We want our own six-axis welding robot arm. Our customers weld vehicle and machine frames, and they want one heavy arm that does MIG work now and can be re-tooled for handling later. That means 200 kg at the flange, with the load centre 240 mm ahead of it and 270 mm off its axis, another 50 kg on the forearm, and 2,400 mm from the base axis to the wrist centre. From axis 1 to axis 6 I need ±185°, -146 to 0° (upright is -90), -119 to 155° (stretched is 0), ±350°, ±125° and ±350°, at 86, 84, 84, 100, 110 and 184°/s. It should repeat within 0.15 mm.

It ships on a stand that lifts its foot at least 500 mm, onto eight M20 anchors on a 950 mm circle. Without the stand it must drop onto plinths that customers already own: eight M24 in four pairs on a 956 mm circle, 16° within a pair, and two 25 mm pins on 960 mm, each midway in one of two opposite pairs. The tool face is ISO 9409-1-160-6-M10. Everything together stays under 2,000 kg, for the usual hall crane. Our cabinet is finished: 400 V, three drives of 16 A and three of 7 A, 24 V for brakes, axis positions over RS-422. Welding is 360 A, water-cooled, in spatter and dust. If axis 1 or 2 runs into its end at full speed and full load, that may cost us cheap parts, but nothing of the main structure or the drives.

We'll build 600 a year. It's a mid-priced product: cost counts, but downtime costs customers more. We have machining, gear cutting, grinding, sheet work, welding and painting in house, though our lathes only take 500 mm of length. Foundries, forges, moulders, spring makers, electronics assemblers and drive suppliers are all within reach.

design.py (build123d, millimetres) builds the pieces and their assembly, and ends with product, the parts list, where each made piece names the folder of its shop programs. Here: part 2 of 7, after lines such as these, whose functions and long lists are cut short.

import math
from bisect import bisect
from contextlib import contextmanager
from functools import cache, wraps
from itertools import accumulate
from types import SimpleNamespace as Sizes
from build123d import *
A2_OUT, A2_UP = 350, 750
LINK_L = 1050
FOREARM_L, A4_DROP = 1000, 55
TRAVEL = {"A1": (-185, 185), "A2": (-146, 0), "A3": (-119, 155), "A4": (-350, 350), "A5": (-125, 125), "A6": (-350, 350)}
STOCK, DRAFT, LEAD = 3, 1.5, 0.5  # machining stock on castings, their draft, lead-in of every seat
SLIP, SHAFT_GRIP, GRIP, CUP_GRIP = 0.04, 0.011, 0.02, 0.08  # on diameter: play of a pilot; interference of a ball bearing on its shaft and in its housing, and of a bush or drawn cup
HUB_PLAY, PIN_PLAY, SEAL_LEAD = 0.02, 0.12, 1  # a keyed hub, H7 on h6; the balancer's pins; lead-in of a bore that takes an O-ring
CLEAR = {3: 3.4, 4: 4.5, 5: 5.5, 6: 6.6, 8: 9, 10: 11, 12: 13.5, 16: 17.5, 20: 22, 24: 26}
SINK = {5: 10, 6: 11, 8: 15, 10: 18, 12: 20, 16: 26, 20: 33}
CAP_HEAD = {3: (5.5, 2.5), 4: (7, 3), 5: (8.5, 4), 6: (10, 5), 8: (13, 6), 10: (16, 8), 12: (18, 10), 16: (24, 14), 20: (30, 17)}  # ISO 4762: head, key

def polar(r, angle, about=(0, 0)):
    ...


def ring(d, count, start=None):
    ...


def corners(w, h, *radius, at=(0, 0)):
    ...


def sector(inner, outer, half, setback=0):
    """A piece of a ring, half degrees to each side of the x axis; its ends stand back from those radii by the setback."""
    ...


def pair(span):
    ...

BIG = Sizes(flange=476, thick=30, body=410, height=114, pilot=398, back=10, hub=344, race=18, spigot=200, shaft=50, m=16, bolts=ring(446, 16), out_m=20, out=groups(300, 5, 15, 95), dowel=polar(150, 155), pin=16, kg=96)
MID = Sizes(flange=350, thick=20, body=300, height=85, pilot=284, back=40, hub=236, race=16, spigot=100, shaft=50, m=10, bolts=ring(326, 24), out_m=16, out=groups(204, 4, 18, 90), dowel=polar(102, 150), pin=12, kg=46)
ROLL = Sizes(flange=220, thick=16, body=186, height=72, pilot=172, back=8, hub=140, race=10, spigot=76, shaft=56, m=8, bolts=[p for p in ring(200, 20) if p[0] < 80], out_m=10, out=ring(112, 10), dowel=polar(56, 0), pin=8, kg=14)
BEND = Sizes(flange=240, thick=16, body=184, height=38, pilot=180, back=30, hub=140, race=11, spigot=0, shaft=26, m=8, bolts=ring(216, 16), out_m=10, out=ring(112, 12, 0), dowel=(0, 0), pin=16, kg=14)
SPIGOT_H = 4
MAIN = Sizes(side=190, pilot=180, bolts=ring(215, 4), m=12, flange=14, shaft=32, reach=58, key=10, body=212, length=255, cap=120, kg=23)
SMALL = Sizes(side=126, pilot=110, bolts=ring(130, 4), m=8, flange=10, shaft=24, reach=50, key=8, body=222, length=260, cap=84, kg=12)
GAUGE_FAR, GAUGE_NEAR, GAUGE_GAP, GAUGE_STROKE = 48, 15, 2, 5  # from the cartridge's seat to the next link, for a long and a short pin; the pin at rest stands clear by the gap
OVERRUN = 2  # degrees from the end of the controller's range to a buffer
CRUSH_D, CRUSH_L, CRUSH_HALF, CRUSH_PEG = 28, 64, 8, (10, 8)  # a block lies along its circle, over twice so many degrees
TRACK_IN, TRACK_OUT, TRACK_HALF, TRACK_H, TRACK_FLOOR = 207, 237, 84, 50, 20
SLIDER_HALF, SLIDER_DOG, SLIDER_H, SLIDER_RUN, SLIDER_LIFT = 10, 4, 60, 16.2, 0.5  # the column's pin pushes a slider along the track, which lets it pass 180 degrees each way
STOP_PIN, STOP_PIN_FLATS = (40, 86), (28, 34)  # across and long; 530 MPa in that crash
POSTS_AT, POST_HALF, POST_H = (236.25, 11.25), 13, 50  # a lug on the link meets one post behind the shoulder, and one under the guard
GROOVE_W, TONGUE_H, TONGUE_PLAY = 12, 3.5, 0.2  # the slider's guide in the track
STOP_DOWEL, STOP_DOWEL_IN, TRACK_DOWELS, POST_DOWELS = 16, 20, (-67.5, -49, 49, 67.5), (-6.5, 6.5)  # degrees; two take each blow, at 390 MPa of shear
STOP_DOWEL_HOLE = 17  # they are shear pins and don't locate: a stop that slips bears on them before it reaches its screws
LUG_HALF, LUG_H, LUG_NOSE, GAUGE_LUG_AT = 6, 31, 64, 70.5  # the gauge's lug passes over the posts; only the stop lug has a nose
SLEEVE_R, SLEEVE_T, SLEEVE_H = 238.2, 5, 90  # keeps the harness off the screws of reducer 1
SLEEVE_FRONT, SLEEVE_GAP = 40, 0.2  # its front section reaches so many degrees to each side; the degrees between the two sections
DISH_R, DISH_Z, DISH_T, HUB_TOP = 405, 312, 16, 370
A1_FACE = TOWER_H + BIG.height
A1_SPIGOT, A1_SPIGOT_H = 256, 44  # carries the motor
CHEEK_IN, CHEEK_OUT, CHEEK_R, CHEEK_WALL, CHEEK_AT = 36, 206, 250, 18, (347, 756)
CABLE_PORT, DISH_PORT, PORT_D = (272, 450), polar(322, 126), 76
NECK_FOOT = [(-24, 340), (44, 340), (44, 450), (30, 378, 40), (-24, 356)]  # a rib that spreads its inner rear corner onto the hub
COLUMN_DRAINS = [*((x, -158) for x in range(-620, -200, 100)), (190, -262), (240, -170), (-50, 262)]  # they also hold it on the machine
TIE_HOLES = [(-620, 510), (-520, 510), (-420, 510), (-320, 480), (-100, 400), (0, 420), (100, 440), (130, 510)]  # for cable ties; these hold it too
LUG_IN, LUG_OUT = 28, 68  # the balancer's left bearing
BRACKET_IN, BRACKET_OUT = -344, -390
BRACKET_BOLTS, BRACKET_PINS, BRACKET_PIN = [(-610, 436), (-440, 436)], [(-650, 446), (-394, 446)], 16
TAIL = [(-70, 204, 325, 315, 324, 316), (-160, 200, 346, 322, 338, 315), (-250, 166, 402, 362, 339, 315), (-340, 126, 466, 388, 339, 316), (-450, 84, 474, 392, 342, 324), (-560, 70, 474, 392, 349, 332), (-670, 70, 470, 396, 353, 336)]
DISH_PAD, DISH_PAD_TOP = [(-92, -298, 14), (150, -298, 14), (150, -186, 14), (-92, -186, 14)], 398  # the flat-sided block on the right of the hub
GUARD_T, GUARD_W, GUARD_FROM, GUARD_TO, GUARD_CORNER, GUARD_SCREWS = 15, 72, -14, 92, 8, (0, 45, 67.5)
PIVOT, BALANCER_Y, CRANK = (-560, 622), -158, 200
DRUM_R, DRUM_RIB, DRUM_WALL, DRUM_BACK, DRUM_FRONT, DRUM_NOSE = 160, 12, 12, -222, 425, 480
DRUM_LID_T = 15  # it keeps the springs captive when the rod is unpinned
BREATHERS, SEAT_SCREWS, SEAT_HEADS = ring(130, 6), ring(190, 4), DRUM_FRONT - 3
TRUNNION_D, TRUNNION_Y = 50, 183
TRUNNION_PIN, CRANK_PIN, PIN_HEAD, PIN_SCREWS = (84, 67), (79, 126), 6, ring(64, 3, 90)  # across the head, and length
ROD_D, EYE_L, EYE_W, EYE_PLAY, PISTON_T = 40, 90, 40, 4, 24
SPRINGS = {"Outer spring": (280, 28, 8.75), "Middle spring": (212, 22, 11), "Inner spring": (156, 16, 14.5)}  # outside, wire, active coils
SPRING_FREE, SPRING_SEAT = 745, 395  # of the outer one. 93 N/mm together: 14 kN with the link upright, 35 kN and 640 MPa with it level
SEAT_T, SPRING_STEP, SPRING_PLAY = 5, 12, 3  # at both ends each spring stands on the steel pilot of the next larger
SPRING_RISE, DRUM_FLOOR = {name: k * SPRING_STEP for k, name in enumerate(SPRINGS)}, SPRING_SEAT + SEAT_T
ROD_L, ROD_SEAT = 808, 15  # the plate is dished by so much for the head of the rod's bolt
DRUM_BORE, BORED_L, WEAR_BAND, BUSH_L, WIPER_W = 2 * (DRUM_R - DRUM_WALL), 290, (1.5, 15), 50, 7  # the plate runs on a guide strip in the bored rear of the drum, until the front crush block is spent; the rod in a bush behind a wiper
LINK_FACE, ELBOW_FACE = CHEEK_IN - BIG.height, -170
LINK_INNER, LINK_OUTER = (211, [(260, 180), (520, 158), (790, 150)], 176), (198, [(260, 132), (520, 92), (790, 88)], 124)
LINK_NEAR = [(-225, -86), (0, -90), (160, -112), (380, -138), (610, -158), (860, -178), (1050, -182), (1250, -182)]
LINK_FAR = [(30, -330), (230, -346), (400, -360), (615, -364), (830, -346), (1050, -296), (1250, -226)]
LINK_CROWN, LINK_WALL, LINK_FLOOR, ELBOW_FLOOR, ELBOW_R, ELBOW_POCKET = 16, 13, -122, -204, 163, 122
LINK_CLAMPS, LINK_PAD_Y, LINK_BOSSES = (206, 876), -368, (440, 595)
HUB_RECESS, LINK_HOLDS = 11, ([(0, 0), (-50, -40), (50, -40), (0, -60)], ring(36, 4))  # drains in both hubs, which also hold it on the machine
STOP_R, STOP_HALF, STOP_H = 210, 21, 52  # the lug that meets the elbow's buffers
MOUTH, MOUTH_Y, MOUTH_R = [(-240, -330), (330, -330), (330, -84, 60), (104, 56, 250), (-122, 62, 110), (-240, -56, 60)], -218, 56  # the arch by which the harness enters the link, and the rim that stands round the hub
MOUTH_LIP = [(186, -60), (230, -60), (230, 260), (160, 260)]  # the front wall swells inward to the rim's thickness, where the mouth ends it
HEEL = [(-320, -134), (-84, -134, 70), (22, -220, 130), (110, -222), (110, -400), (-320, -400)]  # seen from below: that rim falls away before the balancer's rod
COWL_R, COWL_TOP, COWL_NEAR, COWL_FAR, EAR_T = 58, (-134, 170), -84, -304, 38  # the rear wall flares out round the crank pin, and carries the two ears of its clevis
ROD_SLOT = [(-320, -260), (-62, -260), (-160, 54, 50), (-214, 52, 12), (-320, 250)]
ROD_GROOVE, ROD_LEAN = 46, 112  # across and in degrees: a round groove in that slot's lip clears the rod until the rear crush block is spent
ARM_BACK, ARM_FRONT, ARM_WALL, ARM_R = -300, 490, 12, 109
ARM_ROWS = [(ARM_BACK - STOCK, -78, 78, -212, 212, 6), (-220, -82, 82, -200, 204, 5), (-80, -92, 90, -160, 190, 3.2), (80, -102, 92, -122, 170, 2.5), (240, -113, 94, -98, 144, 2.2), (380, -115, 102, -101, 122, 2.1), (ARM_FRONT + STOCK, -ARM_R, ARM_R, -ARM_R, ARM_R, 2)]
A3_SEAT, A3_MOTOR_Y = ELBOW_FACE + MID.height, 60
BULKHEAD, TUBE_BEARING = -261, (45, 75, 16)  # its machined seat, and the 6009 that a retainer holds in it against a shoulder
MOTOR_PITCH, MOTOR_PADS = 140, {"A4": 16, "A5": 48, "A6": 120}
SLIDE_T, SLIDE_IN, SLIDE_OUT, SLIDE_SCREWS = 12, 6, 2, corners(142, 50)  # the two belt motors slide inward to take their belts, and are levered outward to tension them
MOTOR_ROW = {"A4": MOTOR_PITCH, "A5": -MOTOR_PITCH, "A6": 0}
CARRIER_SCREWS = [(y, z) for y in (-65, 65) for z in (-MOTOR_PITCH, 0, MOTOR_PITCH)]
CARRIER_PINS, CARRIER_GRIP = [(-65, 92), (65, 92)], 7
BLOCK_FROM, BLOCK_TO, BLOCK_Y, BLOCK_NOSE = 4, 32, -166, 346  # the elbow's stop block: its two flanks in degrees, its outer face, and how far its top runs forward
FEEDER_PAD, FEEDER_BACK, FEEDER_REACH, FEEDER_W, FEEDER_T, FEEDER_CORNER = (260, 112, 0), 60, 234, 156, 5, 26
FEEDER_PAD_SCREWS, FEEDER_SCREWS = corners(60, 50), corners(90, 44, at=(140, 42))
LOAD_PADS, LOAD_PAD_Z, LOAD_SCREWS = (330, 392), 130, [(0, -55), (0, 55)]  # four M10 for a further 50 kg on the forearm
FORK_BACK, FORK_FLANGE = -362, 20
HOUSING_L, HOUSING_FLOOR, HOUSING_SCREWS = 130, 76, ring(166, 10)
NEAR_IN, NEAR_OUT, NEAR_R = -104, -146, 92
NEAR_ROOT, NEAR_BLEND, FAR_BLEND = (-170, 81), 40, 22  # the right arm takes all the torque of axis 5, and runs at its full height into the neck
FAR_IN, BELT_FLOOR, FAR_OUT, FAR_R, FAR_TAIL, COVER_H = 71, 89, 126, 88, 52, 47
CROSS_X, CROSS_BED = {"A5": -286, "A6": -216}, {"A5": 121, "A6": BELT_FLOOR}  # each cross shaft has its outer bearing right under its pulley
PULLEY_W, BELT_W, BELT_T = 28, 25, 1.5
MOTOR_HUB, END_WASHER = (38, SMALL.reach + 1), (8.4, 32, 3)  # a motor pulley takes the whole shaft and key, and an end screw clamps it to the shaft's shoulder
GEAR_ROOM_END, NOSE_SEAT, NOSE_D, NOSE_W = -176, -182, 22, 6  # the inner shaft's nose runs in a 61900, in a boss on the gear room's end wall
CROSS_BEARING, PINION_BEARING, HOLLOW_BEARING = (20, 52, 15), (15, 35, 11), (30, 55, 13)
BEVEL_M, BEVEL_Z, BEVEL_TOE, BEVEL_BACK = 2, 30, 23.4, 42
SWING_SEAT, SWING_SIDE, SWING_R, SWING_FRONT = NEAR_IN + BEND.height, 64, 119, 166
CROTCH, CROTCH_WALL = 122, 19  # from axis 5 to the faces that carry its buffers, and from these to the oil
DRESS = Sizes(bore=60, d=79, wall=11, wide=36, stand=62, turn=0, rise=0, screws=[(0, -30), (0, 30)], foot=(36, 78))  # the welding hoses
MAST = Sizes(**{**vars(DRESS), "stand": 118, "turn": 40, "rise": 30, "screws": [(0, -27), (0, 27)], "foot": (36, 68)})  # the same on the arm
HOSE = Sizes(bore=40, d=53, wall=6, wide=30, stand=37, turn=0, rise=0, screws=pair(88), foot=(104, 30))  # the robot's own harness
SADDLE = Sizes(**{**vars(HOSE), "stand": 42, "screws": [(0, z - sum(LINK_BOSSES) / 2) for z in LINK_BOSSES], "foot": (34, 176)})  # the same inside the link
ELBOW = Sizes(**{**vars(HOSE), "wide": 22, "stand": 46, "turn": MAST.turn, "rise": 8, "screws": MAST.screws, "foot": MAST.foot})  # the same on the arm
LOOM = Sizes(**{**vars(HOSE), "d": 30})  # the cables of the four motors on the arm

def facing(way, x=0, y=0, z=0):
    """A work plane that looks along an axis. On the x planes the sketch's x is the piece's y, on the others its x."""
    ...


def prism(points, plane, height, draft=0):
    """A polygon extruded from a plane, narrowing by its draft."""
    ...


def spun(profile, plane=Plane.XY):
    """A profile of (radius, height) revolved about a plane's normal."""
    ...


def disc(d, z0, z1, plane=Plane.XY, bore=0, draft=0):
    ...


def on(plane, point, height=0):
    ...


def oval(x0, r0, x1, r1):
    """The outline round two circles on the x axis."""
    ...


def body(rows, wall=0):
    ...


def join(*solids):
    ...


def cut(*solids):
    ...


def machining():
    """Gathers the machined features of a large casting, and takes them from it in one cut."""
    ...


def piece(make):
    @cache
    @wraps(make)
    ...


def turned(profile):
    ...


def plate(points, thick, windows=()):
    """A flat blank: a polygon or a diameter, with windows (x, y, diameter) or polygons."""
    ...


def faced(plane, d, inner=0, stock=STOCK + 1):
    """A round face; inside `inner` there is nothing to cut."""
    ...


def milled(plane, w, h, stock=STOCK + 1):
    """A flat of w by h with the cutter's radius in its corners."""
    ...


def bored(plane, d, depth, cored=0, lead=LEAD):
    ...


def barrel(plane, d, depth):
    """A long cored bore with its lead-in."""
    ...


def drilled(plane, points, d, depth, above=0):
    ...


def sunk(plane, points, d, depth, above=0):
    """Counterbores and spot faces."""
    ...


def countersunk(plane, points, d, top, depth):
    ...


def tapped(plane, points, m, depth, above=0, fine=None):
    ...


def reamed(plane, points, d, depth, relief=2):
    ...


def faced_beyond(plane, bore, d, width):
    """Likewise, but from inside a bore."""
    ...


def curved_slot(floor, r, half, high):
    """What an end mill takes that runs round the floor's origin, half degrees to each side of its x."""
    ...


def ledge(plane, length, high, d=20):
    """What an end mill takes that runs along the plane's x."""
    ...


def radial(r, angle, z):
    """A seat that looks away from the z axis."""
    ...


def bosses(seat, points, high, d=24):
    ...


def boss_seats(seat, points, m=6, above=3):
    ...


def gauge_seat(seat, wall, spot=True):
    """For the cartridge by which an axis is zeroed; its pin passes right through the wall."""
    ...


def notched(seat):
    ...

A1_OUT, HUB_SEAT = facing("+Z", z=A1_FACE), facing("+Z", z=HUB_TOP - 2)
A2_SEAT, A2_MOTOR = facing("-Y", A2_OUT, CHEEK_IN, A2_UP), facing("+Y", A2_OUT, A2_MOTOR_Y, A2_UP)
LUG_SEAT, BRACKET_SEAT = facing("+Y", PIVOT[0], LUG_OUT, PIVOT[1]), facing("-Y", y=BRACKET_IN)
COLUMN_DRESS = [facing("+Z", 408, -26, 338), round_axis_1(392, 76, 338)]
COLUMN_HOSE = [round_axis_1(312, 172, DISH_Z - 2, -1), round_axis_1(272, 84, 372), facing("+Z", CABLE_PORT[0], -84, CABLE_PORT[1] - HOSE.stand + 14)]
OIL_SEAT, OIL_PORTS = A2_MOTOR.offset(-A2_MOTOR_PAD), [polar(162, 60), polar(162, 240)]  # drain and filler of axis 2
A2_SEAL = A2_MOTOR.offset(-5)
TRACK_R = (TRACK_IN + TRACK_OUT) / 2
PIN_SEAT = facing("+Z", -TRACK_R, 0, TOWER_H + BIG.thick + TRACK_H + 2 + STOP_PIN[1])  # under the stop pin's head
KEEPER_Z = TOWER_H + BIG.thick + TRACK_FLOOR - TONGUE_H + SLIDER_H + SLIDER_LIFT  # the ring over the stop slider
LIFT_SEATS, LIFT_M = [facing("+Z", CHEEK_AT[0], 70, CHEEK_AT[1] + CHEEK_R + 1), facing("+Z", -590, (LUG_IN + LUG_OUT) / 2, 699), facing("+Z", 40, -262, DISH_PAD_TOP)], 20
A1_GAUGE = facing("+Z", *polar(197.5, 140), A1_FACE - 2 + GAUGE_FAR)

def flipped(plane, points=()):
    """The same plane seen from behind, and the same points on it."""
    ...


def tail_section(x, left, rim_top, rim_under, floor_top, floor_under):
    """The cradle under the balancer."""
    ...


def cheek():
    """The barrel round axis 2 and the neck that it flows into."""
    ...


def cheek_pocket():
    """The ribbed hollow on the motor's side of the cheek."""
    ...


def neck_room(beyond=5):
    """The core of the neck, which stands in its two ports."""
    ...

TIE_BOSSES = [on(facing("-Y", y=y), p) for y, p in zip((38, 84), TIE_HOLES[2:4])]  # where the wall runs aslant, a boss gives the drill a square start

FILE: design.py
@cache
def column_casting():
    px, pz = PIVOT
    with BuildPart() as column:
        add(spun([(0, DISH_Z), (DISH_R, DISH_Z), (DISH_R - 1, DISH_Z + DISH_T, 7), (250, 338, 60), (186, HUB_TOP, 20), (0, HUB_TOP)]))
        join(Solid.make_loft([tail_section(*row) for row in TAIL]))
        join(cheek(), disc(BIG.flange + 2, -6, STOCK, A2_SEAT), prism(NECK_FOOT, facing("+X", 169), 28))
        wall = prism([(175, 172), (175, 194), (-150, 194, 220), (-460, LUG_OUT - 4, 200), (-680, LUG_OUT - 4), (-680, LUG_IN + 4), (-450, LUG_IN + 4, 220), (-146, 172, 200)], facing("+Z", z=300), 500)
        join(wall & prism([(170, 322), (170, 570), (-170, 420, 500), (px + 60, pz + 76, 70), (px - 76, pz + 76, 70), (px - 100, 440), (-330, 440), (-250, 385), (-160, 322)], facing("-Y", y=220), 220))
        join(disc(104, LUG_IN - LUG_OUT - STOCK, STOCK, LUG_SEAT), *(disc(22, -50, 0, seat) for seat in TIE_BOSSES))
        join(*(disc(54, -56, 20, on(BRACKET_SEAT, p)) for p in BRACKET_BOLTS), *(disc(32, -36, 20, on(BRACKET_SEAT, p)) for p in BRACKET_PINS))
        for seat in COLUMN_DRESS:
            join(prism(corners(56, 96, 14, at=(-14, 0)), seat.offset(-3), -20), *bosses(seat, DRESS.screws, 8))
        for seat, high in zip(COLUMN_HOSE, (22, 44, 96)):
            join(*bosses(seat, HOSE.screws, high))
        join(*bosses(A1_GAUGE, [(0, 0)], 24), disc(72, 0, -48, PIN_SEAT, draft=-10), *(disc(44, 0, -30, seat, draft=-3) for seat in LIFT_SEATS[:2]))
        pad = prism(DISH_PAD, facing("+Z", z=DISH_Z + 8), DISH_PAD_TOP - DISH_Z - 8, 4).solid()
        join(pad.fillet(5, pad.faces().sort_by(Axis.Z)[-1].edges()))
        join(prism(corners(48, 43, 4, at=(-30, DISH_Z + 22.5)), facing("-Y", y=DISH_R + 1), 30))  # the first datum for machining
        cut(prism(corners(338, 92, 3), facing("-Y", -525, BRACKET_IN - STOCK, 452), 60))
        cut(cheek_pocket(), disc(BIG.pilot - 2 * STOCK, -BIG.back - 4, 10, A2_SEAT), disc(58, -60, 0, A2_SEAT), disc(TRUNNION_D - 2 * STOCK, -50, 10, LUG_SEAT))
        cut(spun([(0, 300), (251, 300), (250, KEEPER_Z - STOCK), (210, KEEPER_Z - STOCK), (209, A1_FACE + 2), (182, A1_FACE + 2), (178, A1_FACE - STOCK), (A1_SPIGOT / 2 - STOCK, A1_FACE - STOCK), (A1_SPIGOT / 2 - STOCK, 380), (0, 380)]))
        cut(neck_room(), prism(corners(220, PORT_D + 8, PORT_D / 2), Plane((*DISH_PORT, 300), (-DISH_PORT[1], DISH_PORT[0], 0), (0, 0, 1)), 48))
    return column.part


@piece
def make_column():
    with BuildPart() as column, machining():
        add(column_casting(), clean=False)
        under, bolts = flipped(A1_OUT, BIG.out + [BIG.dowel])
        faced(under, 372, A1_SPIGOT - 20)
        bored(under, A1_SPIGOT, HUB_TOP - A1_FACE + 1, A1_SPIGOT - 8)
        drilled(under, bolts[:-1], CLEAR[BIG.out_m], HUB_TOP - A1_FACE + 1)
        reamed(under, bolts[-1:], BIG.pin, 18, 0)
        faced_beyond(flipped(HUB_SEAT)[0], A1_SPIGOT, 334, 3)
        faced(A2_SEAT, BIG.flange + 10, BIG.pilot - 20)
        bored(A2_SEAT, BIG.pilot, BIG.back + 1, BIG.pilot - 8, SEAL_LEAD)
        tapped(A2_SEAT, BIG.bolts, BIG.m, 29)
        faced(A2_MOTOR, 276, 50)
        bored(A2_MOTOR, MAIN.pilot, 5, 54)
        bored(A2_SEAL, 72, 12, 54)
        tapped(A2_MOTOR, MAIN.bolts, MAIN.m, 19)
        tapped(OIL_SEAT, OIL_PORTS, 12, 29, fine=1.5)
        for side in (LUG_SEAT, facing("-Y", PIVOT[0], LUG_IN, PIVOT[1])):
            faced(side, 110, 36)
        bored(LUG_SEAT, TRUNNION_D, LUG_OUT - LUG_IN + 0.5, 42)
        tapped(LUG_SEAT, PIN_SCREWS, 5, 9)
        ledge(facing("+Z", -524, BRACKET_IN - 10, 408), 320, 90)
        tapped(BRACKET_SEAT, BRACKET_BOLTS, 24, 36)
        reamed(BRACKET_SEAT, BRACKET_PINS, BRACKET_PIN, 21, 0)
        for seat in COLUMN_DRESS:
            boss_seats(seat, DRESS.screws)
        for seat in COLUMN_HOSE:
            boss_seats(seat, HOSE.screws)
        gauge_seat(A1_GAUGE, GAUGE_FAR)
        faced(facing("-Z", z=KEEPER_Z), 2 * TRACK_OUT + 18, BIG.body)
        bored(PIN_SEAT, STOP_PIN[0], PIN_SEAT.origin.Z - KEEPER_Z + 1)
        for seat in LIFT_SEATS:
            tapped(seat, [(0, 0)], LIFT_M, 32)
        drilled(facing("+Z", z=360), COLUMN_DRAINS, 6, 50)
        drilled(facing("-Y", y=LUG_IN), TIE_HOLES[:2], 6, 70)
        for seat in TIE_BOSSES:
            drilled(seat, [(0, 0)], 6, 52)
        drilled(*flipped(facing("-Y", y=CHEEK_OUT), TIE_HOLES[4:]), 6, 44)
    return column.part


BRACKET_FACE = facing("-Y", y=BRACKET_OUT)
TRUNNION_SEATS = LUG_SEAT, on(BRACKET_FACE, PIVOT, -PIN_HEAD)


def bracket_casting():
    with BuildPart() as bracket:
        add(prism([(-682, 409, 14), (-364, 409, 14), (-364, 478, 4), (-300, 482, 10), (-450, 720, 22), (-622, 720, 22)], BRACKET_SEAT.offset(-STOCK), BRACKET_IN - BRACKET_OUT + STOCK, 3))
        fillet(bracket.faces().sort_by(Axis.Y)[0].edges(), 5)
    return bracket.part


@piece
def make_balancer_bracket():
    thick = BRACKET_IN - BRACKET_OUT
    with BuildPart() as bracket:
        add(bracket_casting())
        reamed(BRACKET_FACE, BRACKET_PINS, BRACKET_PIN, thick + STOCK + 1)
        milled(facing("+Y", -500, BRACKET_IN, 565), 400, 340)
        sunk(BRACKET_FACE, BRACKET_BOLTS, 48, 2, 1)
        drilled(BRACKET_FACE, BRACKET_BOLTS, CLEAR[24], thick + 0.5)
        bored(on(BRACKET_FACE, PIVOT), 86, PIN_HEAD)
        bored(TRUNNION_SEATS[1], TRUNNION_D, thick - 5.5)
        tapped(TRUNNION_SEATS[1], PIN_SCREWS, 5, 9)
    return bracket.part


GUARD_SEATS = [radial(BIG.flange / 2 + GUARD_T, a, BIG.thick / 2) for a in GUARD_SCREWS]


@piece
def make_shoulder_guard():
    with BuildPart() as guard:
        with BuildSketch(Plane.XZ.rotated((0, 0, GUARD_FROM))):
            with Locations((BIG.flange / 2, 1)):
                Rectangle(GUARD_T, GUARD_W, align=Align.MIN)
        revolve(axis=Axis.Z, revolution_arc=GUARD_TO - GUARD_FROM)
        cut(*(prism(ring(2 * GUARD_CORNER, 4, 0), radial(BIG.flange / 2 - 1, a, z), GUARD_T + 2) for a in (GUARD_FROM, GUARD_TO) for z in (1, 1 + GUARD_W)))
        for seat in GUARD_SEATS:
            countersunk(seat, [(0, 0)], CLEAR[6], 13.5, GUARD_T + 1)
    return guard.part


SLEEVE_SEATS = [radial(SLEEVE_R + SLEEVE_T, a, BIG.thick / 2) for a in (-22.5, 22.5, 90, 180, 270)]  # the first two hold the front section
RIM_SEATS = {"A1": [seat.offset(BIG.flange / 2 - SLEEVE_R - SLEEVE_T) for seat in SLEEVE_SEATS], "A2": [seat.offset(-GUARD_T) for seat in GUARD_SEATS]}


@piece
def make_cable_guide(front):
    """One section. With the front band off and axis 1 at -90 degrees, the front one draws out past the cable loop and bares the crush blocks."""
    start, arc = (-SLEEVE_FRONT, 2 * SLEEVE_FRONT) if front else (SLEEVE_FRONT, 360 - 2 * SLEEVE_FRONT)
    with BuildPart() as sleeve:
        with BuildSketch(Plane.XZ.rotated((0, 0, start + SLEEVE_GAP / 2))):
            with Locations((SLEEVE_R, 0)):
                Rectangle(SLEEVE_T, SLEEVE_H, align=Align.MIN)
        revolve(axis=Axis.Z, revolution_arc=arc - SLEEVE_GAP)
        for seat in SLEEVE_SEATS[:2] if front else SLEEVE_SEATS[2:]:
            countersunk(seat, [(0, 0)], CLEAR[6], 13.5, SLEEVE_T + 1)
    return sleeve.part


# ---------------------------------------------------------------- end stops
def bolts_within(half, angle=0):
    return [p for p in BIG.bolts if Vector(*p).get_angle(Vector(*polar(1, angle))) < half]


def stop_dowels(angles, turn=0):
    return [polar(TRACK_R, a + turn) for a in angles]


TRACK_OPEN = SLIDER_RUN + SLIDER_HALF + CRUSH_HALF  # to the middle of a block that has met the track's end
TRACK_SCREWS, POST_SCREWS = [p for p in bolts_within(TRACK_HALF) if p not in bolts_within(TRACK_OPEN)], [(math.hypot(*BIG.bolts[0]), 0)]


def stepped(r, angle, side, start, length, floor, top):
    """Lowers a piece of a ring on one side of a wall that stands `start` beside a radius."""
    milled(on(Plane.XY.rotated((0, 0, angle)), (r, side * (start + length / 2)), floor), 110, length, top - floor)


def flanks(r, half, z):
    """The seats of two crush blocks that look along a circle, away from each other."""
    return [Plane((*polar(r, side * (half + CRUSH_HALF)), z), (0, 0, 1), (*polar(1, side * (half + CRUSH_HALF + 90)), 0)).offset(-CRUSH_L / 2) for side in (-1, 1)]


SLIDER_FOOT = TONGUE_H + TRACK_H - TRACK_FLOOR
A1_BUFFERS, A2_BUFFERS = flanks(TRACK_IN + CRUSH_D / 2, SLIDER_HALF, (TONGUE_H + SLIDER_FOOT) / 2), flanks(TRACK_R - 1, POST_HALF, POST_H - 15)


@piece
def make_stop_track():
    """Two of the reducer's screws and two dowels hold each end."""
    head, top = CAP_HEAD[BIG.m][0] + 1, Plane.XY.offset(TRACK_H)
    with BuildPart() as track:
        plate(sector(TRACK_IN, TRACK_OUT, TRACK_HALF), TRACK_H)
        for side in (-1, 1):
            stepped(TRACK_IN - 7, side * TRACK_OPEN, -side, -CRUSH_L / 2, 182, TRACK_FLOOR, TRACK_H)
        curved_slot(Plane.XY.offset(TRACK_FLOOR - TONGUE_H - 0.5), TRACK_R, TRACK_OPEN, TONGUE_H + 1)  # long enough for a block's stroke
        drilled(Plane.XY.offset(TRACK_FLOOR), bolts_within(TRACK_OPEN), head, TRACK_FLOOR + 0.5)
        sunk(top, TRACK_SCREWS, head, BIG.m)
        drilled(top, TRACK_SCREWS, CLEAR[BIG.m], TRACK_H + 0.5)
        drilled(top, stop_dowels(TRACK_DOWELS), STOP_DOWEL_HOLE, TRACK_H + 0.5)
    return track.part


@piece
def make_stop_pin():
    """Pressed into the column from above, up to its head."""
    (d, length), (flats, high) = STOP_PIN, STOP_PIN_FLATS
    r = (d + CUP_GRIP) / 2
    with BuildPart() as pin:
        turned([(0, -length), (r - 1, -length), (r, 3 - length), (r, 0), (22, 0), (22, 3), (21, 4), (0, 4)])
        for side in (-1, 1):
            ledge(Plane((side * (flats / 2 + 10), 0, high - length), (0, 1, 0), (0, 0, -1)), d + 12, high)
    return pin.part


@piece
def make_stop_slider():
    """Its tongue runs in the greased track, and a faced ring under the column keeps it down.."""
    with BuildPart() as slider:
        plate(sector(TRACK_IN, TRACK_OUT, SLIDER_HALF + CRUSH_HALF, CRUSH_L / 2), SLIDER_H)
        for side, seat in zip((-1, 1), A1_BUFFERS):
            curved_slot(flipped(Plane.XY.offset(TONGUE_H))[0], TRACK_R + side * (GROOVE_W - TONGUE_PLAY / 2), SLIDER_HALF + 2, TONGUE_H + 1)
            stepped(TRACK_R, side * SLIDER_DOG, side, 0, 50, SLIDER_FOOT, SLIDER_H)
            reamed(seat, [(0, 0)], CRUSH_PEG[0], CRUSH_PEG[1] + 1, relief=0)
    return slider.part


@piece
def make_stop_post():
    """One of the reducer's screws and two dowels hold it."""
    top = Plane.XY.offset(POST_H)
    with BuildPart() as post:
        plate(sector(TRACK_IN, TRACK_OUT, POST_HALF + CRUSH_HALF, CRUSH_L / 2), POST_H)
        sunk(top, POST_SCREWS, CAP_HEAD[BIG.m][0] + 1, BIG.m)
        drilled(top, POST_SCREWS, CLEAR[BIG.m], POST_H + 0.5)
        for seat in A2_BUFFERS:
            reamed(seat, [(0, 0)], CRUSH_PEG[0], CRUSH_PEG[1] + 1, relief=0)
        drilled(top, stop_dowels(POST_DOWELS), STOP_DOWEL_HOLE, POST_H + 0.5)
    return post.part


@piece
def make_crush_block():
    """Its peg is tapped into the slider or the post.."""
    r, peg, deep = CRUSH_D / 2, CRUSH_PEG[0] / 2 + GRIP, CRUSH_PEG[1]
    with BuildPart() as block:
        turned([(0, -deep), (peg - LEAD, -deep), (peg, LEAD - deep), (peg, 0), (r - LEAD, 0), (r, LEAD), (r, CRUSH_L - LEAD), (r - LEAD, CRUSH_L), (0, CRUSH_L)])
    return block.part


# ---------------------------------------------------------------- balancer
DRUM_AXIS, DRUM_SIDES, DRUM_SCREWS = facing("+X"), (facing("+Y", y=TRUNNION_Y), facing("-Y", y=-TRUNNION_Y)), ring(2 * DRUM_R, 6)


@cache
def drum_outer():
    r, rib, back = DRUM_R, DRUM_R + DRUM_RIB, DRUM_BACK - STOCK
    with BuildPart() as drum:
        add(spun([(0, back), (rib, back), (rib, back + 34, 3), (r, back + 40, 3), (r, 14, 3), (rib, 19, 3), (rib, 37, 3), (r, 42, 3), (r, DRUM_FRONT - 52, 3), (rib, DRUM_FRONT - 46, 3), (rib, DRUM_FRONT - 8, 14), (48, DRUM_FRONT + 12, 14), (42, DRUM_NOSE + STOCK), (0, DRUM_NOSE + STOCK)], DRUM_AXIS))
        join(*(disc(22, back + 12, DRUM_FRONT - 30, on(DRUM_AXIS, p)) for p in ring(2 * r - 2, 6, 30)))
        join(*(disc(104, r - 30, TRUNNION_Y + STOCK, facing(way), draft=6) for way in ("+Y", "-Y")))
    return drum.part


def drum_room():
    r, cored, step = DRUM_BORE / 2, DRUM_BORE / 2 - STOCK, DRUM_BACK + BORED_L
    return spun([(0, DRUM_BACK - 90), (cored, DRUM_BACK - 90), (cored, step + 2), (r, step + 14), (r, DRUM_FLOOR, 4), (22, DRUM_FLOOR), (22, DRUM_NOSE + 60), (0, DRUM_NOSE + 60)], DRUM_AXIS)


@piece
def make_balancer_drum():
    back, nose = facing("-X", DRUM_BACK), facing("+X", DRUM_NOSE)
    with BuildPart() as drum, machining():
        add(drum_outer(), clean=False)
        cut(drum_room())
        drilled(facing("+X", DRUM_FRONT + 14), BREATHERS, 6, DRUM_FRONT + 15 - DRUM_FLOOR)
        faced(back, 2 * (DRUM_R + DRUM_RIB) + 8, DRUM_BORE - 12)
        barrel(back, DRUM_BORE, BORED_L)
        tapped(back, DRUM_SCREWS, 8, 17)
        sunk(facing("+X", SEAT_HEADS), SEAT_SCREWS, SINK[6], 0, 10)
        drilled(facing("+X", SEAT_HEADS), SEAT_SCREWS, CLEAR[6], SEAT_HEADS + 1 - DRUM_FLOOR)
        faced(nose, 92, 36)
        bored(nose, ROD_D + 10, BUSH_L + WIPER_W, 42)
        for side in DRUM_SIDES:
            faced(side, 104)
            bored(side, TRUNNION_D + 6, 26)
    return drum.part


@piece
def make_drum_lid():
    with BuildPart() as lid:
        plate(2 * (DRUM_R + DRUM_RIB), DRUM_LID_T)
        drilled(Plane.XY.offset(DRUM_LID_T), DRUM_SCREWS, CLEAR[8], DRUM_LID_T + 0.5)
    return lid.part


@piece
def make_balancer_rod():
    with BuildPart() as rod:
        Cylinder(ROD_D / 2, ROD_L, align=(Align.CENTER, Align.CENTER, Align.MIN))
        for end in (facing("-Z"), facing("+Z", z=ROD_L)):
            tapped(end, [(0, 0)], 24, 44)
    return rod.part


def spring_steps(rim, thick):
    """From the rim of a plate inward: the seat and the pilot of each spring."""
    pilots = [((outside - SPRING_PLAY) / 2 - wire, SPRING_RISE[name]) for name, (outside, wire, _) in SPRINGS.items()]
    return [(rim - 1, -thick), (rim, 1 - thick), (rim, -1), (rim - 1, 0), *(p for r, z in pilots for p in ((r, z), (r, z + SPRING_STEP - 1), (r - 1, z + SPRING_STEP)))]


BAND_FROM = -(PISTON_T + WEAR_BAND[1]) / 2
PISTON_D, BAND_GROOVE = DRUM_BORE - 1, (DRUM_BORE - 2 * WEAR_BAND[0] - 0.2, BAND_FROM - 0.1, BAND_FROM + WEAR_BAND[1] + 0.1)


@piece
def make_spring_plate():
    hole, seat, floor, top = CLEAR[24] / 2, ROD_D / 2 + 0.1, ROD_SEAT - PISTON_T, len(SPRINGS) * SPRING_STEP
    with BuildPart() as piston:
        turned([(hole, floor), (29, floor), (29, -PISTON_T), *spring_steps(PISTON_D / 2, PISTON_T), (seat + 1, top), (seat, top - 1), (seat, ROD_SEAT), (hole, ROD_SEAT)])
        cut(disc(DRUM_BORE, *BAND_GROOVE[1:], bore=BAND_GROOVE[0]))
        drilled(Plane.XY.offset(top), pair(90), 10, top + PISTON_T + 0.5)  # the room behind it breathes here
    return piston.part


def make_guide_strip():
    """Cut from the coil, with a gap in which it grows.."""
    thick, wide = WEAR_BAND
    with BuildPart() as strip:
        with BuildSketch(Plane.XZ), Locations((BAND_GROOVE[0] / 2, 0)):
            Rectangle(thick, wide, align=Align.MIN)
        revolve(axis=Axis.Z, revolution_arc=357)
    return strip.part


@piece
def make_spring_seat():
    """Keeps the springs off the drum's floor."""
    with BuildPart() as seat:
        turned([(50, SPRING_STEP), (72, SPRING_STEP), (72, -SEAT_T), *spring_steps(DRUM_BORE / 2 - STOCK - 2, SEAT_T), (50, len(SPRINGS) * SPRING_STEP)])
        tapped(facing("-Z", z=-SEAT_T), SEAT_SCREWS, 6, 10)
    return seat.part


@piece
def make_pin(head_d, length):
    """A pin that slides in and is screwed down by its head."""
    head, r = head_d / 2, (TRUNNION_D - PIN_PLAY) / 2
    with BuildPart() as pin:
        turned([(0, -length), (r - 1, -length), (r, 1 - length), (r, 0), (head, 0), (head, PIN_HEAD - 1), (head - 1, PIN_HEAD), (0, PIN_HEAD)])
        countersunk(Plane.XY.offset(PIN_HEAD), PIN_SCREWS, CLEAR[5], 11.3, PIN_HEAD + 1)
    return pin.part


def spring_lengths(name):
    """Free, and as fitted."""
    return [length - 2 * SPRING_RISE[name] for length in (SPRING_FREE, SPRING_FITTED)]


def make_spring(name):
    outside, wire, _ = SPRINGS[name]
    with BuildPart() as spring:
        add(disc(outside, 0, spring_lengths(name)[1], bore=outside - 2 * wire))
    return spring.part


# ---------------------------------------------------------------- link arm
A2_OUT_FACE, A3_OUT_FACE = facing("-Y", y=LINK_FACE), facing("-Y", 0, ELBOW_FACE, LINK_L)
CRANK_AT = polar(CRANK, math.degrees(math.atan2(PIVOT[1] - A2_UP, PIVOT[0] - A2_OUT)))  # in line with the trunnion when the link is upright
CRANK_SEAT = facing("-Y", CRANK_AT[0], BALANCER_Y + EYE_W / 2 + EYE_PLAY, CRANK_AT[1])
CRANK_HEAD = CRANK_SEAT.offset(EYE_W + 2 * EYE_PLAY + EAR_T)
LINK_DRESS = [facing("-Y", 0, LINK_PAD_Y, z) for z in LINK_CLAMPS]
SADDLE_SEAT, SADDLE_HEADS = facing("+Y", 0, -344, sum(LINK_BOSSES) / 2), facing("-Y", 0, LINK_PAD_Y + 1, sum(LINK_BOSSES) / 2)
LUG_FLANKS = [post + end + 90 + side * (POST_HALF + 2 * CRUSH_HALF + OVERRUN) for post, end, side in zip(POSTS_AT, TRAVEL["A2"], (-1, 1))]

A2_GAUGE, HUB_PAD = (Plane(A2_OUT_FACE.location * seat.location) for seat in (radial(BIG.body / 2 + GAUGE_FAR, GAUGE_LUG_AT, -16), radial(216, -40, 36)))
A3_ZERO_AT = -72
A3_NOTCH = flipped(on(A3_OUT_FACE, polar(STOP_R, A3_ZERO_AT), -STOP_H))[0]


def shoulder_lug(angle, half, nose=0):
    """It reaches over the case of reducer 2; a nose goes on under the guard, to the crush blocks."""
    inner, outer, under = BIG.body / 2 + 5, BIG.body / 2 + GAUGE_FAR, BIG.flange / 2 - 3
    tip = [(inner, -nose, 3), (under, -nose, 3), (under, -LUG_H, 3)] if nose else [(inner, -LUG_H, 3)]
    rim = spun([*tip, (outer, -LUG_H, 3), (outer, 52, 8), (190, 52), (190, 2), (inner, 2, 3)], A2_OUT_FACE)
    return rim & prism(sector(150, 300, half + CRUSH_HALF, CRUSH_L / 2), Plane(A2_OUT_FACE.offset(-70).location * Rot(0, 0, angle)), 130)


def link_outline(y, low, waist, high, wall):
    """The link from the side: a circle at each axis and a waist between them."""
    low, high, top = low - wall, high - wall, (0, LINK_L)
    flank = lambda s: Edge.make_spline([Vector(s * x, z) for x, z in (polar(low, 12), *((w - wall, z) for z, w in waist), polar(high, -10, top))], [Vector(s * x, z) for x, z in (polar(1, 102), polar(1, 80))])
    ends = [Edge.make_three_point_arc(polar(low, 168), (0, -low), polar(low, 12)), Edge.make_three_point_arc(polar(high, -10, top), (0, LINK_L + high), polar(high, 190, top))]
    return facing("-Y", y=y) * Wire([ends[0], flank(1), ends[1], flank(-1)])


def link_profile(x, wall):
    """The link from the front; both faces fall away from the parting at x = 0."""
    fall = LINK_CROWN * (x / 230) ** 2 + wall
    near, far = [Vector(x, y - fall, z) for z, y in LINK_NEAR], [Vector(x, y + fall, z) for z, y in LINK_FAR]
    heel = Vector(x, far[0].Y + 16, near[0].Z)
    return Wire([Edge.make_spline(near), Edge.make_line(near[-1], far[-1]), Edge.make_spline([*far[::-1], heel]), Edge.make_line(heel, near[0])])


def link_body(wall=0):
    slab = Solid.make_loft([link_outline(-80, *LINK_INNER, wall), link_outline(-370, *LINK_OUTER, wall)], True)
    return (slab & Solid.make_loft([link_profile(x, wall) for x in (-230, 0, 230)])).solid()


def link_cowl(y0, y1, wall=0):
    """A drop that runs from the crank pin up into the rear wall."""
    rise = Vector(*COWL_TOP) - Vector(*CRANK_AT)
    side = Plane((CRANK_AT[0], y0, CRANK_AT[1]), (rise.X, 0, rise.Y), (0, -1, 0))
    return Solid.extrude(side * Face(oval(0, COWL_R - wall, rise.length, 20 - wall)), (0, y1 - y0, 0))


@cache
def link_outer():
    shape = link_body()
    crease = [e for e in shape.edges() if e.bounding_box().max.Y < -240 and e.bounding_box().size.X > 1]
    with BuildPart() as link:
        add(shape.fillet(16, crease), clean=False)
        join(spun([(0, -STOCK), (BIG.body / 2 - 3, -STOCK), (BIG.body / 2 - 3, 26, 30), (150, 70), (0, 70)], A2_OUT_FACE), disc(2 * ELBOW_R - 12, -STOCK, 30, A3_OUT_FACE))
        cowl = link_cowl(COWL_NEAR, COWL_FAR)
        join(cowl.fillet(10, cowl.edges().filter_by(Axis.Y, reverse=True)))
        join(prism([(*polar(r, a - 90), 6) for r, a in ((176, -STOP_HALF), (STOP_R + 30, -STOP_HALF), (STOP_R + 30, STOP_HALF), (176, STOP_HALF))], A3_OUT_FACE.offset(18), -18 - STOP_H))
        for seat in LINK_DRESS:
            join(prism(corners(36, 96, 14), seat.offset(-3), -40, -16), *bosses(seat, DRESS.screws, 6))
        for z in LINK_BOSSES:
            join(spun([(0, -14), (22, -14), (15, 8, 4), (0, 8)], facing("-Y", 0, LINK_PAD_Y, z)))
        join(prism(corners(24, 56, 6), HUB_PAD, -16, -14), shoulder_lug(GAUGE_LUG_AT, LUG_HALF), shoulder_lug(sum(LUG_FLANKS) / 2, (LUG_FLANKS[0] - LUG_FLANKS[1]) / 2, LUG_NOSE))
    return link.part


@cache
def link_room():
    """The core: the hollow, the pocket over each hub, the mouth, and the slot in which the balancer's rod sweeps."""
    floor = facing("-Y", y=LINK_FLOOR)
    with BuildPart() as room:
        add(link_body(LINK_WALL) & prism(corners(600, LINK_L - 60, at=(0, LINK_L / 2 - 30)), floor.offset(16), 400), clean=False)
        cut(disc(2 * ELBOW_POCKET + 16, 0, ELBOW_FACE - ELBOW_FLOOR, A3_OUT_FACE))  # full metal under the elbow's screws
        join(spun([(0, 0), (182, 0, 16), (178, 150), (0, 150)], floor))
        cut(prism(MOUTH_LIP, floor, 240, -4))
        mouth = prism(MOUTH, facing("-Y", y=MOUTH_Y), 188)
        join(mouth.fillet(MOUTH_R, mouth.faces().sort_by(Axis.Y)[-1].edges().filter_by(lambda edge: edge.center().Z > MOUTH[0][1] + 1)))
        join(prism(HEEL, Plane.XY.offset(CRANK_AT[1] - COWL_R - 2), -220), link_cowl(MOUTH_Y - 8, COWL_FAR + 14, 14))
        join(spun([(0, 0), (ELBOW_POCKET, 0, 5), (ELBOW_POCKET + 2, 200), (0, 200)], facing("-Y", 0, ELBOW_FLOOR, LINK_L)))
        cut(disc(2 * COWL_R - 4, STOCK + 1, -118, CRANK_HEAD), prism(corners(40, 190, 10), SADDLE_SEAT, -14, -10))
        join(prism(ROD_SLOT, facing("-Y", y=CRANK_SEAT.origin.Y), EYE_W + 2 * EYE_PLAY), disc(84, STOCK, 130, CRANK_HEAD, draft=-DRAFT), disc(TRUNNION_D - 2 * STOCK, -CRANK_PIN[1] - 2, 10, CRANK_HEAD))
        join(disc(ROD_GROOVE, COWL_R, 2 * COWL_R, facing("+X", CRANK_AT[0], BALANCER_Y, CRANK_AT[1]).rotated((0, -ROD_LEAN, 0))))
        join(*(disc(g.spigot - 12, STOCK + 1, -HUB_RECESS, flipped(hub)[0], draft=10) for g, hub in ((BIG, A2_OUT_FACE), (MID, A3_OUT_FACE))))
    return room.part


@piece
def make_link_arm():
    low, (*bolts, dowel) = flipped(A2_OUT_FACE, BIG.out + [BIG.dowel])
    high, (*screws, pin) = flipped(A3_OUT_FACE, MID.out + [MID.dowel])
    with BuildPart() as link, machining():
        add(link_outer(), clean=False)
        cut(link_room())
        faced(low, BIG.body + 4, BIG.spigot - 20)
        bored(low, BIG.spigot, SPIGOT_H + 1, BIG.spigot - 20)
        tapped(low, bolts, BIG.out_m, 28)
        reamed(low, [dowel], BIG.pin, 18, 0)
        faced(high, 2 * ELBOW_R - 8, MID.spigot - 20)
        bored(high, MID.spigot, SPIGOT_H + 1, MID.spigot - 20)
        drilled(high, screws, CLEAR[MID.out_m], ELBOW_FACE - ELBOW_FLOOR)
        reamed(high, [pin], MID.pin, 14, 0)
        sunk(facing("-Y", 0, ELBOW_FLOOR + 2, LINK_L), MID.out, SINK[MID.out_m] + 2, 0, 3)
        faced(CRANK_HEAD, 80, 36)
        bored(CRANK_HEAD, TRUNNION_D, CRANK_PIN[1] + 1, 42)
        tapped(CRANK_HEAD, PIN_SCREWS, 5, 9)
        for seat in LINK_DRESS:
            boss_seats(seat, DRESS.screws)
        sunk(SADDLE_HEADS, SADDLE.screws, 15, 0, 10)
        drilled(SADDLE_HEADS, SADDLE.screws, CLEAR[6], 24)
        gauge_seat(A2_GAUGE, GAUGE_FAR - 6, spot=False)
        notched(A3_NOTCH)
        for hub, points in zip((A2_OUT_FACE, A3_OUT_FACE), LINK_HOLDS):
            drilled(*flipped(hub, points), 6, LINK_FACE - LINK_FLOOR + 1)
    return link.part


# ---------------------------------------------------------------- arm
A3_CASE, A3_MOTOR = facing("-Y", 0, A3_SEAT, A4_DROP), facing("+Y", 0, A3_MOTOR_Y, A4_DROP)
ARM_REAR, ARM_NOSE, ARM_BEARING, FEEDER_SEAT = facing("-X", ARM_BACK), facing("+X", ARM_FRONT), facing("-X", BULKHEAD), facing("+Y", *FEEDER_PAD)
A3_SEAL = A3_CASE.offset(-MID.back - 4)
LOAD_SEATS = [facing("+Z", x, 0, LOAD_PAD_Z) for x in LOAD_PADS]
BELT_PORTS = facing("+Y", -282, 76, 74), facing("+Y", -322, 78, -64)
BLOCK_TOP = facing("+Z", 291, -129, 102)  # both conduits are clamped here, midway between the link's two folded positions
ARM_DRESS, ARM_HOSE = on(BLOCK_TOP, (29, 0)), [on(BLOCK_TOP, (-29, 0)), facing("+Y", -206, 100, 110)]


def about_y(r, angle, y, turn=0, z=0):
    """A plane at r from an axis along y, that looks outward or, turned by 90 degrees, along the circle."""
    (x, up), (a, b) = polar(r, angle), polar(1, angle + turn)
    return Plane((x, y, z + up), (0, 1, 0), (a, 0, b))


def on_block(angle, turn, inward=29):
    """A seat on one of the two drafted flanks of the elbow's stop block."""
    edge, (along, out) = about_y(STOP_R, angle, BLOCK_Y, turn, A4_DROP), polar(1, DRAFT)
    return on(Plane(edge.origin, edge.x_dir * along + edge.z_dir * out, edge.z_dir * along - edge.x_dir * out), (inward, 0))


A3_BUFFERS = [on_block(BLOCK_FROM, -90), on_block(BLOCK_TO, 90)]
A3_GAUGE = Plane(A3_NOTCH.offset(GAUGE_FAR).origin + (0, 0, A4_DROP - LINK_L), about_y(1, A3_ZERO_AT, 0).z_dir, (0, 1, 0))  # it looks at the link's lug


def belt_port(seat):
    """Through it a hook holds a motor's belt open for the pulley, and the belt is plucked to measure its tension."""
    sunk(seat, [(0, 0)], 30, 0, 6)
    drilled(seat, [(0, 0)], 18.5, 36)
    tapped(seat, [(0, 0)], 20, 12, fine=1.5)


@cache
def arm_outer():
    deck = BLOCK_TOP.origin.Z - A4_DROP - 3
    block = prism([(*polar(170, BLOCK_FROM), 7), (*polar(254, BLOCK_FROM), 40), (BLOCK_NOSE - 6, deck - 18, 12), (BLOCK_NOSE, deck, 7), (220, deck, 8), (*polar(243, BLOCK_TO), 6), (*polar(170, BLOCK_TO), 7)], facing("-Y", 0, BLOCK_Y, A4_DROP), BLOCK_Y, -DRAFT)
    with BuildPart() as arm:
        add(body(ARM_ROWS), clean=False)
        join(spun([(0, STOCK), (MID.flange / 2 + 2, STOCK), (MID.flange / 2 + 5, A3_SEAT), (146, A3_SEAT - 92, 12), (0, A3_SEAT - 92)], A3_CASE))
        join(block.fillet(5, block.faces().sort_by(Axis.Y)[0].edges()))
        join(*bosses(ARM_DRESS, MAST.screws, 8, 15), *bosses(ARM_HOSE[0], ELBOW.screws, 8, 15), *bosses(ARM_HOSE[1], HOSE.screws, 28), prism(corners(60, 28, 13, at=(-16, 0)), A3_GAUGE.offset(2), -18, DRAFT))
        join(prism(corners(96, 80, 14), FEEDER_SEAT.offset(STOCK), -40, -8))
        join(*(prism(corners(26, 150, 12), seat.offset(STOCK), -62, -14) for seat in LOAD_SEATS))
    return arm.part


@cache
def arm_room():
    """The core: the tube, the belt room behind the bulkhead, and the pockets of the elbow's reducer and motor."""
    with BuildPart() as room:
        add(body(ARM_ROWS, ARM_WALL) & prism(corners(400, 600), facing("+X", BULKHEAD + 21), ARM_FRONT - 36 - BULKHEAD - 21), clean=False)
        join(disc(300, -40, -140, A3_CASE))
        cut(spun([(0, 60), (186, 60), (186, -34), (156, -40, 6), (154, -56, 8), (0, -56)], A3_CASE), spun([(0, -22), (146, -22, 10), (148, 80), (0, 80)], A3_MOTOR))
        cut(*(disc(24, -32, -10, on(LOAD_SEATS[0], p), draft=-8) for p in LOAD_SCREWS))  # two bosses keep the spare threads blind
        join(disc(124, -60, 70, ARM_NOSE), disc(64, -40, 20, ARM_BEARING), prism(corners(104, 372, 46), ARM_BEARING.offset(2), 110))
        join(spun([(0, -44), (MID.pilot / 2 - STOCK, -44, 3), (MID.pilot / 2 - STOCK, 60), (0, 60)], A3_CASE), disc(58, -160, -20, A3_CASE))
        join(spun([(0, STOCK), (134, STOCK), (136, 90), (0, 90)], A3_MOTOR))
    return room.part


@piece
def make_arm():
    with BuildPart() as arm, machining():
        add(arm_outer(), clean=False)
        cut(arm_room())
        faced(A3_CASE, MID.flange + 6, MID.pilot - 12, A3_SEAT - BLOCK_Y + 1)
        bored(A3_CASE, MID.pilot, MID.back + 1, MID.pilot - 8, SEAL_LEAD)
        tapped(A3_CASE, MID.bolts, MID.m, 23)
        bored(A3_SEAL, 72, 8, 56)
        faced(A3_MOTOR, 262, 50)
        bored(A3_MOTOR, MAIN.pilot, 5, 54)
        tapped(A3_MOTOR, MAIN.bolts, MAIN.m, 27)
        milled(FEEDER_SEAT, 116, 100)
        tapped(FEEDER_SEAT, FEEDER_PAD_SCREWS, 8, 14)
        faced(ARM_NOSE, 2 * ARM_R + 10, 116)
        bored(ARM_NOSE, 130, 9, 122)
        tapped(ARM_NOSE, HOUSING_SCREWS, 10, 23)
        milled(ARM_REAR, 170, 440)
        tapped(ARM_REAR, CARRIER_SCREWS, 8, 21)
        reamed(ARM_REAR, flipped(ARM_REAR, CARRIER_PINS)[1], 8, 11)
        milled(ARM_BEARING, TUBE_BEARING[1] + 16, TUBE_BEARING[1] + 27, 3)
        bored(ARM_BEARING, *TUBE_BEARING[1:], 62)
        tapped(ARM_BEARING, retainer_screws(TUBE_BEARING), 5, 11)
        belt_port(BELT_PORTS[0])
        for seat in LOAD_SEATS:
            milled(seat, 40, 166)
            tapped(seat, LOAD_SCREWS, 10, 20)
        boss_seats(ARM_DRESS, MAST.screws)
        for seat, size in zip(ARM_HOSE, (ELBOW, LOOM)):
            boss_seats(seat, size.screws)
        for seat in A3_BUFFERS:
            tapped(seat, [(0, 0)], 8, 14)
        gauge_seat(A3_GAUGE, 18)
    return arm.part


MOTOR_SEATS = {axis: facing("-X", ARM_BACK - pad, 0, MOTOR_ROW[axis]) for axis, pad in MOTOR_PADS.items()}
BELT_X = {axis: ARM_BACK - MOTOR_PADS[axis] - SLIDE_T + MOTOR_HUB[1] - PULLEY_W for axis in ("A4", "A5")}


def carrier_casting():
    """The three wrist motors stand stepped, each on the plane of its belt or coupling."""
    back = ARM_REAR.offset(-STOCK)
    with BuildPart() as carrier:
        add(prism(corners(164, 424, 40), back, MOTOR_PADS["A4"] + 2 * STOCK, DRAFT))
        join(prism(corners(162, 200, 36, at=(0, 110)), back, MOTOR_PADS["A5"] + 2 * STOCK, DRAFT), prism(corners(158, 136, 14), back, MOTOR_PADS["A6"] + 2 * STOCK, DRAFT))
        cut(*(disc(92, -1, 132, on(back, (0, z)), draft=-2) for z in MOTOR_ROW.values()))
    return carrier.part


@piece
def make_motor_carrier():
    joint = flipped(ARM_REAR)[0]
    with BuildPart() as carrier:
        add(carrier_casting())
        milled(joint, 170, 440)
        for axis, x in BELT_X.items():
            milled(on(joint, (0, MOTOR_ROW[axis] / 2), x - 3 - ARM_BACK), 88, MOTOR_PITCH, ARM_BACK + 3 - x)
        reamed(joint, CARRIER_PINS, 8, MOTOR_PADS["A4"] + 1)
        for axis, seat in MOTOR_SEATS.items():
            milled(on(seat, (0, -MOTOR_ROW[axis] / 20)), 180, 150)
            if axis in BELT_X:
                tapped(seat, SLIDE_SCREWS, 8, 19)
            else:
                bored(seat, SMALL.pilot, 5, 90)
                tapped(seat, SMALL.bolts, SMALL.m, 19)
            screws = [(y, 0) for y, z in CARRIER_SCREWS if z == MOTOR_ROW[axis]]
            sunk(seat, screws, SINK[8], MOTOR_PADS[axis] - CARRIER_GRIP)
        drilled(joint, CARRIER_SCREWS, CLEAR[8], CARRIER_GRIP + 1)
        belt_port(BELT_PORTS[1])
    return carrier.part


@piece
def make_motor_slide():
    """Its y points away from axis 4"""
    slots = [corners(CLEAR[8], CLEAR[8] + SLIDE_IN + SLIDE_OUT, CLEAR[8] / 2, at=(x, y + (SLIDE_IN - SLIDE_OUT) / 2)) for x, y in SLIDE_SCREWS]
    with BuildPart() as slide:
        plate(corners(168, SMALL.side, 24), SLIDE_T, [(0, 0, SMALL.pilot - 4), *slots])
        bored(Plane.XY.offset(SLIDE_T), SMALL.pilot, 5, SMALL.pilot - 4)
        tapped(Plane.XY.offset(SLIDE_T), SMALL.bolts, SMALL.m, SLIDE_T + 3)
    return slide.part


# ---------------------------------------------------------------- wrist
FORK_REAR, PLATE_SEAT, CAP_SEAT = facing("-X", FORK_BACK), facing("-X", CROSS_X["A5"] - BEVEL_BACK - 8), facing("-Y", y=NEAR_OUT + 2)
BELT_RIM, BELT_BED, PORT_SEAT = facing("+Y", y=FAR_OUT), facing("+Y", y=BELT_FLOOR), facing("-Y", -246, -106)
COVER_SCREWS = [polar(FAR_R - 8, a) for a in (-97, -35, 35, 97)] + [polar(FAR_TAIL - 8, a, (CROSS_X["A5"], 0)) for a in (97, 180, 263)] + [(-150, -61.5), (-150, 61.5)]
CROSS_SEATS = [facing("+Y", x, CROSS_BED[axis]) for axis, x in CROSS_X.items()]
FORK_OIL = [facing("+Z", -250, 0, 93), facing("-Z", -250, 0, -93)]  # filler and drain of the mitre gears' room
ROLL_OIL = [facing(way, FORK_BACK + 11).offset(ROLL.flange / 2 - 1) for way in ("+Z", "-Z")]  # the same for reducer 4: through the flange, between two screws, to the top and the floor of its room
DRUM_OIL, SNOUT_OIL = ([facing("+Z", x, 0, z), facing("-Z", x, 0, -z)] for x, z in ((0, 114), (112, 101)))  # the same for reducers 5 and 6
A5_BUFFERS = [on(about_y(-CROTCH, -35 * s, 0), (0, -s * 146)) for s in (1, -1)]
A5_GAUGE = facing("+Y", 0, SWING_SIDE + 2 + GAUGE_FAR, 100)  # it looks at a rib on the swing housing
A4_GAUGE = radial(ROLL.body / 2 + GAUGE_NEAR, -90, 105)
A5_VENT = radial(BEND.body / 2, 0, 26)


def retainer_screws(bearing):
    return ring(bearing[1] + 13, 2, 90)


def side_wire(y, x0, r0, r1):
    return facing("-Y", y=y) * oval(x0, r0, 0, r1)


def fork_gap():
    """The room in which the swing housing turns, with the two slopes that carry its buffers."""
    nose, slope = -CROTCH / math.sin(math.radians(55)), 1 / math.tan(math.radians(55))
    with BuildPart() as gap:
        add(prism([(nose, 0, NEAR_BLEND + 4), (nose - 130 * slope, -130), (130, -130), (130, 130), (nose - 130 * slope, 130)], facing("-Y", y=FAR_IN), FAR_IN - NEAR_IN + 2))
        for side, radius in ((-1, NEAR_BLEND), (1, FAR_BLEND)):
            fillet([e for e in gap.edges() if e.bounding_box().size.Y < 1 and e.bounding_box().max.X < -120 and side * e.center().Y > 0], radius)
        cut(disc(156, -5, STOCK, facing("+Y", y=NEAR_IN)))
        snout = spun([(0, 130), (106, 130), (113, 138), (113, 160), (0, 160)], facing("+X")) & prism(corners(400, 400), facing("+Y", y=FAR_IN - 12), 60)
        join(*(Rot(0, end + math.copysign(OVERRUN, end), 0) * snout for end in TRAVEL["A5"]))  # room to squeeze the buffers
    return gap.part


@cache
def fork_outer():
    neck = FORK_BACK + FORK_FLANGE
    with BuildPart() as fork:
        add(body([(neck - 4, -90, 89, -90, 90, 2), (-300, -92, 90, -91, 91, 2), (-250, -104, 96, -95, 95, 2.4), (-200, -113, 100, -94, 94, 3), (-140, -116, 100, -74, 74, 3.4)]), clean=False)
        join(spun([(0, -STOCK), (ROLL.flange / 2, -STOCK), (ROLL.flange / 2, FORK_FLANGE + 1), (80, FORK_FLANGE + 3), (0, FORK_FLANGE + 3)], facing("+X", FORK_BACK)))
        near = Solid.extrude(Face(side_wire(-66, *NEAR_ROOT, NEAR_R)), (0, -100, 0)) & prism([(-268, -85), (-112, NEAR_OUT, 120), (120, NEAR_OUT), (120, -70), (-268, -70)], facing("+Z", z=-120), 240)
        join(near.solid().fillet(9, [e for e in near.edges() if e.bounding_box().max.Y < -95 and e.geom_type != GeomType.LINE or e.bounding_box().max.Y < -95 and e.bounding_box().size.X > 1]))
        join(Solid.make_loft([side_wire(y, CROSS_X["A5"], FAR_TAIL - less, FAR_R - less) for y, less in ((FAR_IN - 10, 15), (BELT_FLOOR + 3, 0), (FAR_OUT + STOCK, 0))], True))
        join(disc(84, 2, -24, PORT_SEAT, draft=-8), prism(corners(26, 42, 12, at=(0, 8)), A5_GAUGE.offset(2), -17))
    return fork.part


@cache
def fork_room():
    """The cores: the gear room in the neck and the belt room in the left arm."""
    gears = spun([(0, -60), (82, -60), (82, 6), (64, 6), (64, 24), (46, 24), (46, GEAR_ROOM_END - FORK_BACK, 20), (19, GEAR_ROOM_END - FORK_BACK), (17, NOSE_SEAT - FORK_BACK), (0, NOSE_SEAT - FORK_BACK)], facing("+X", FORK_BACK))
    gears = gears.cut(*(prism(corners(120, 120), seat, -CROTCH_WALL) for seat in A5_BUFFERS))
    belts = Solid.extrude(Face(side_wire(BELT_FLOOR + 2, CROSS_X["A5"], FAR_TAIL - 14, FAR_R - 14)), (0, 80, 0)) - prism(corners(124, 120, at=(-30, 0)), CROSS_SEATS[0].offset(2), -40)
    return gears + disc(56, -80, 30, PORT_SEAT) + disc(CROSS_BEARING[1] - 10, -90, 2, CROSS_SEATS[0]), belts
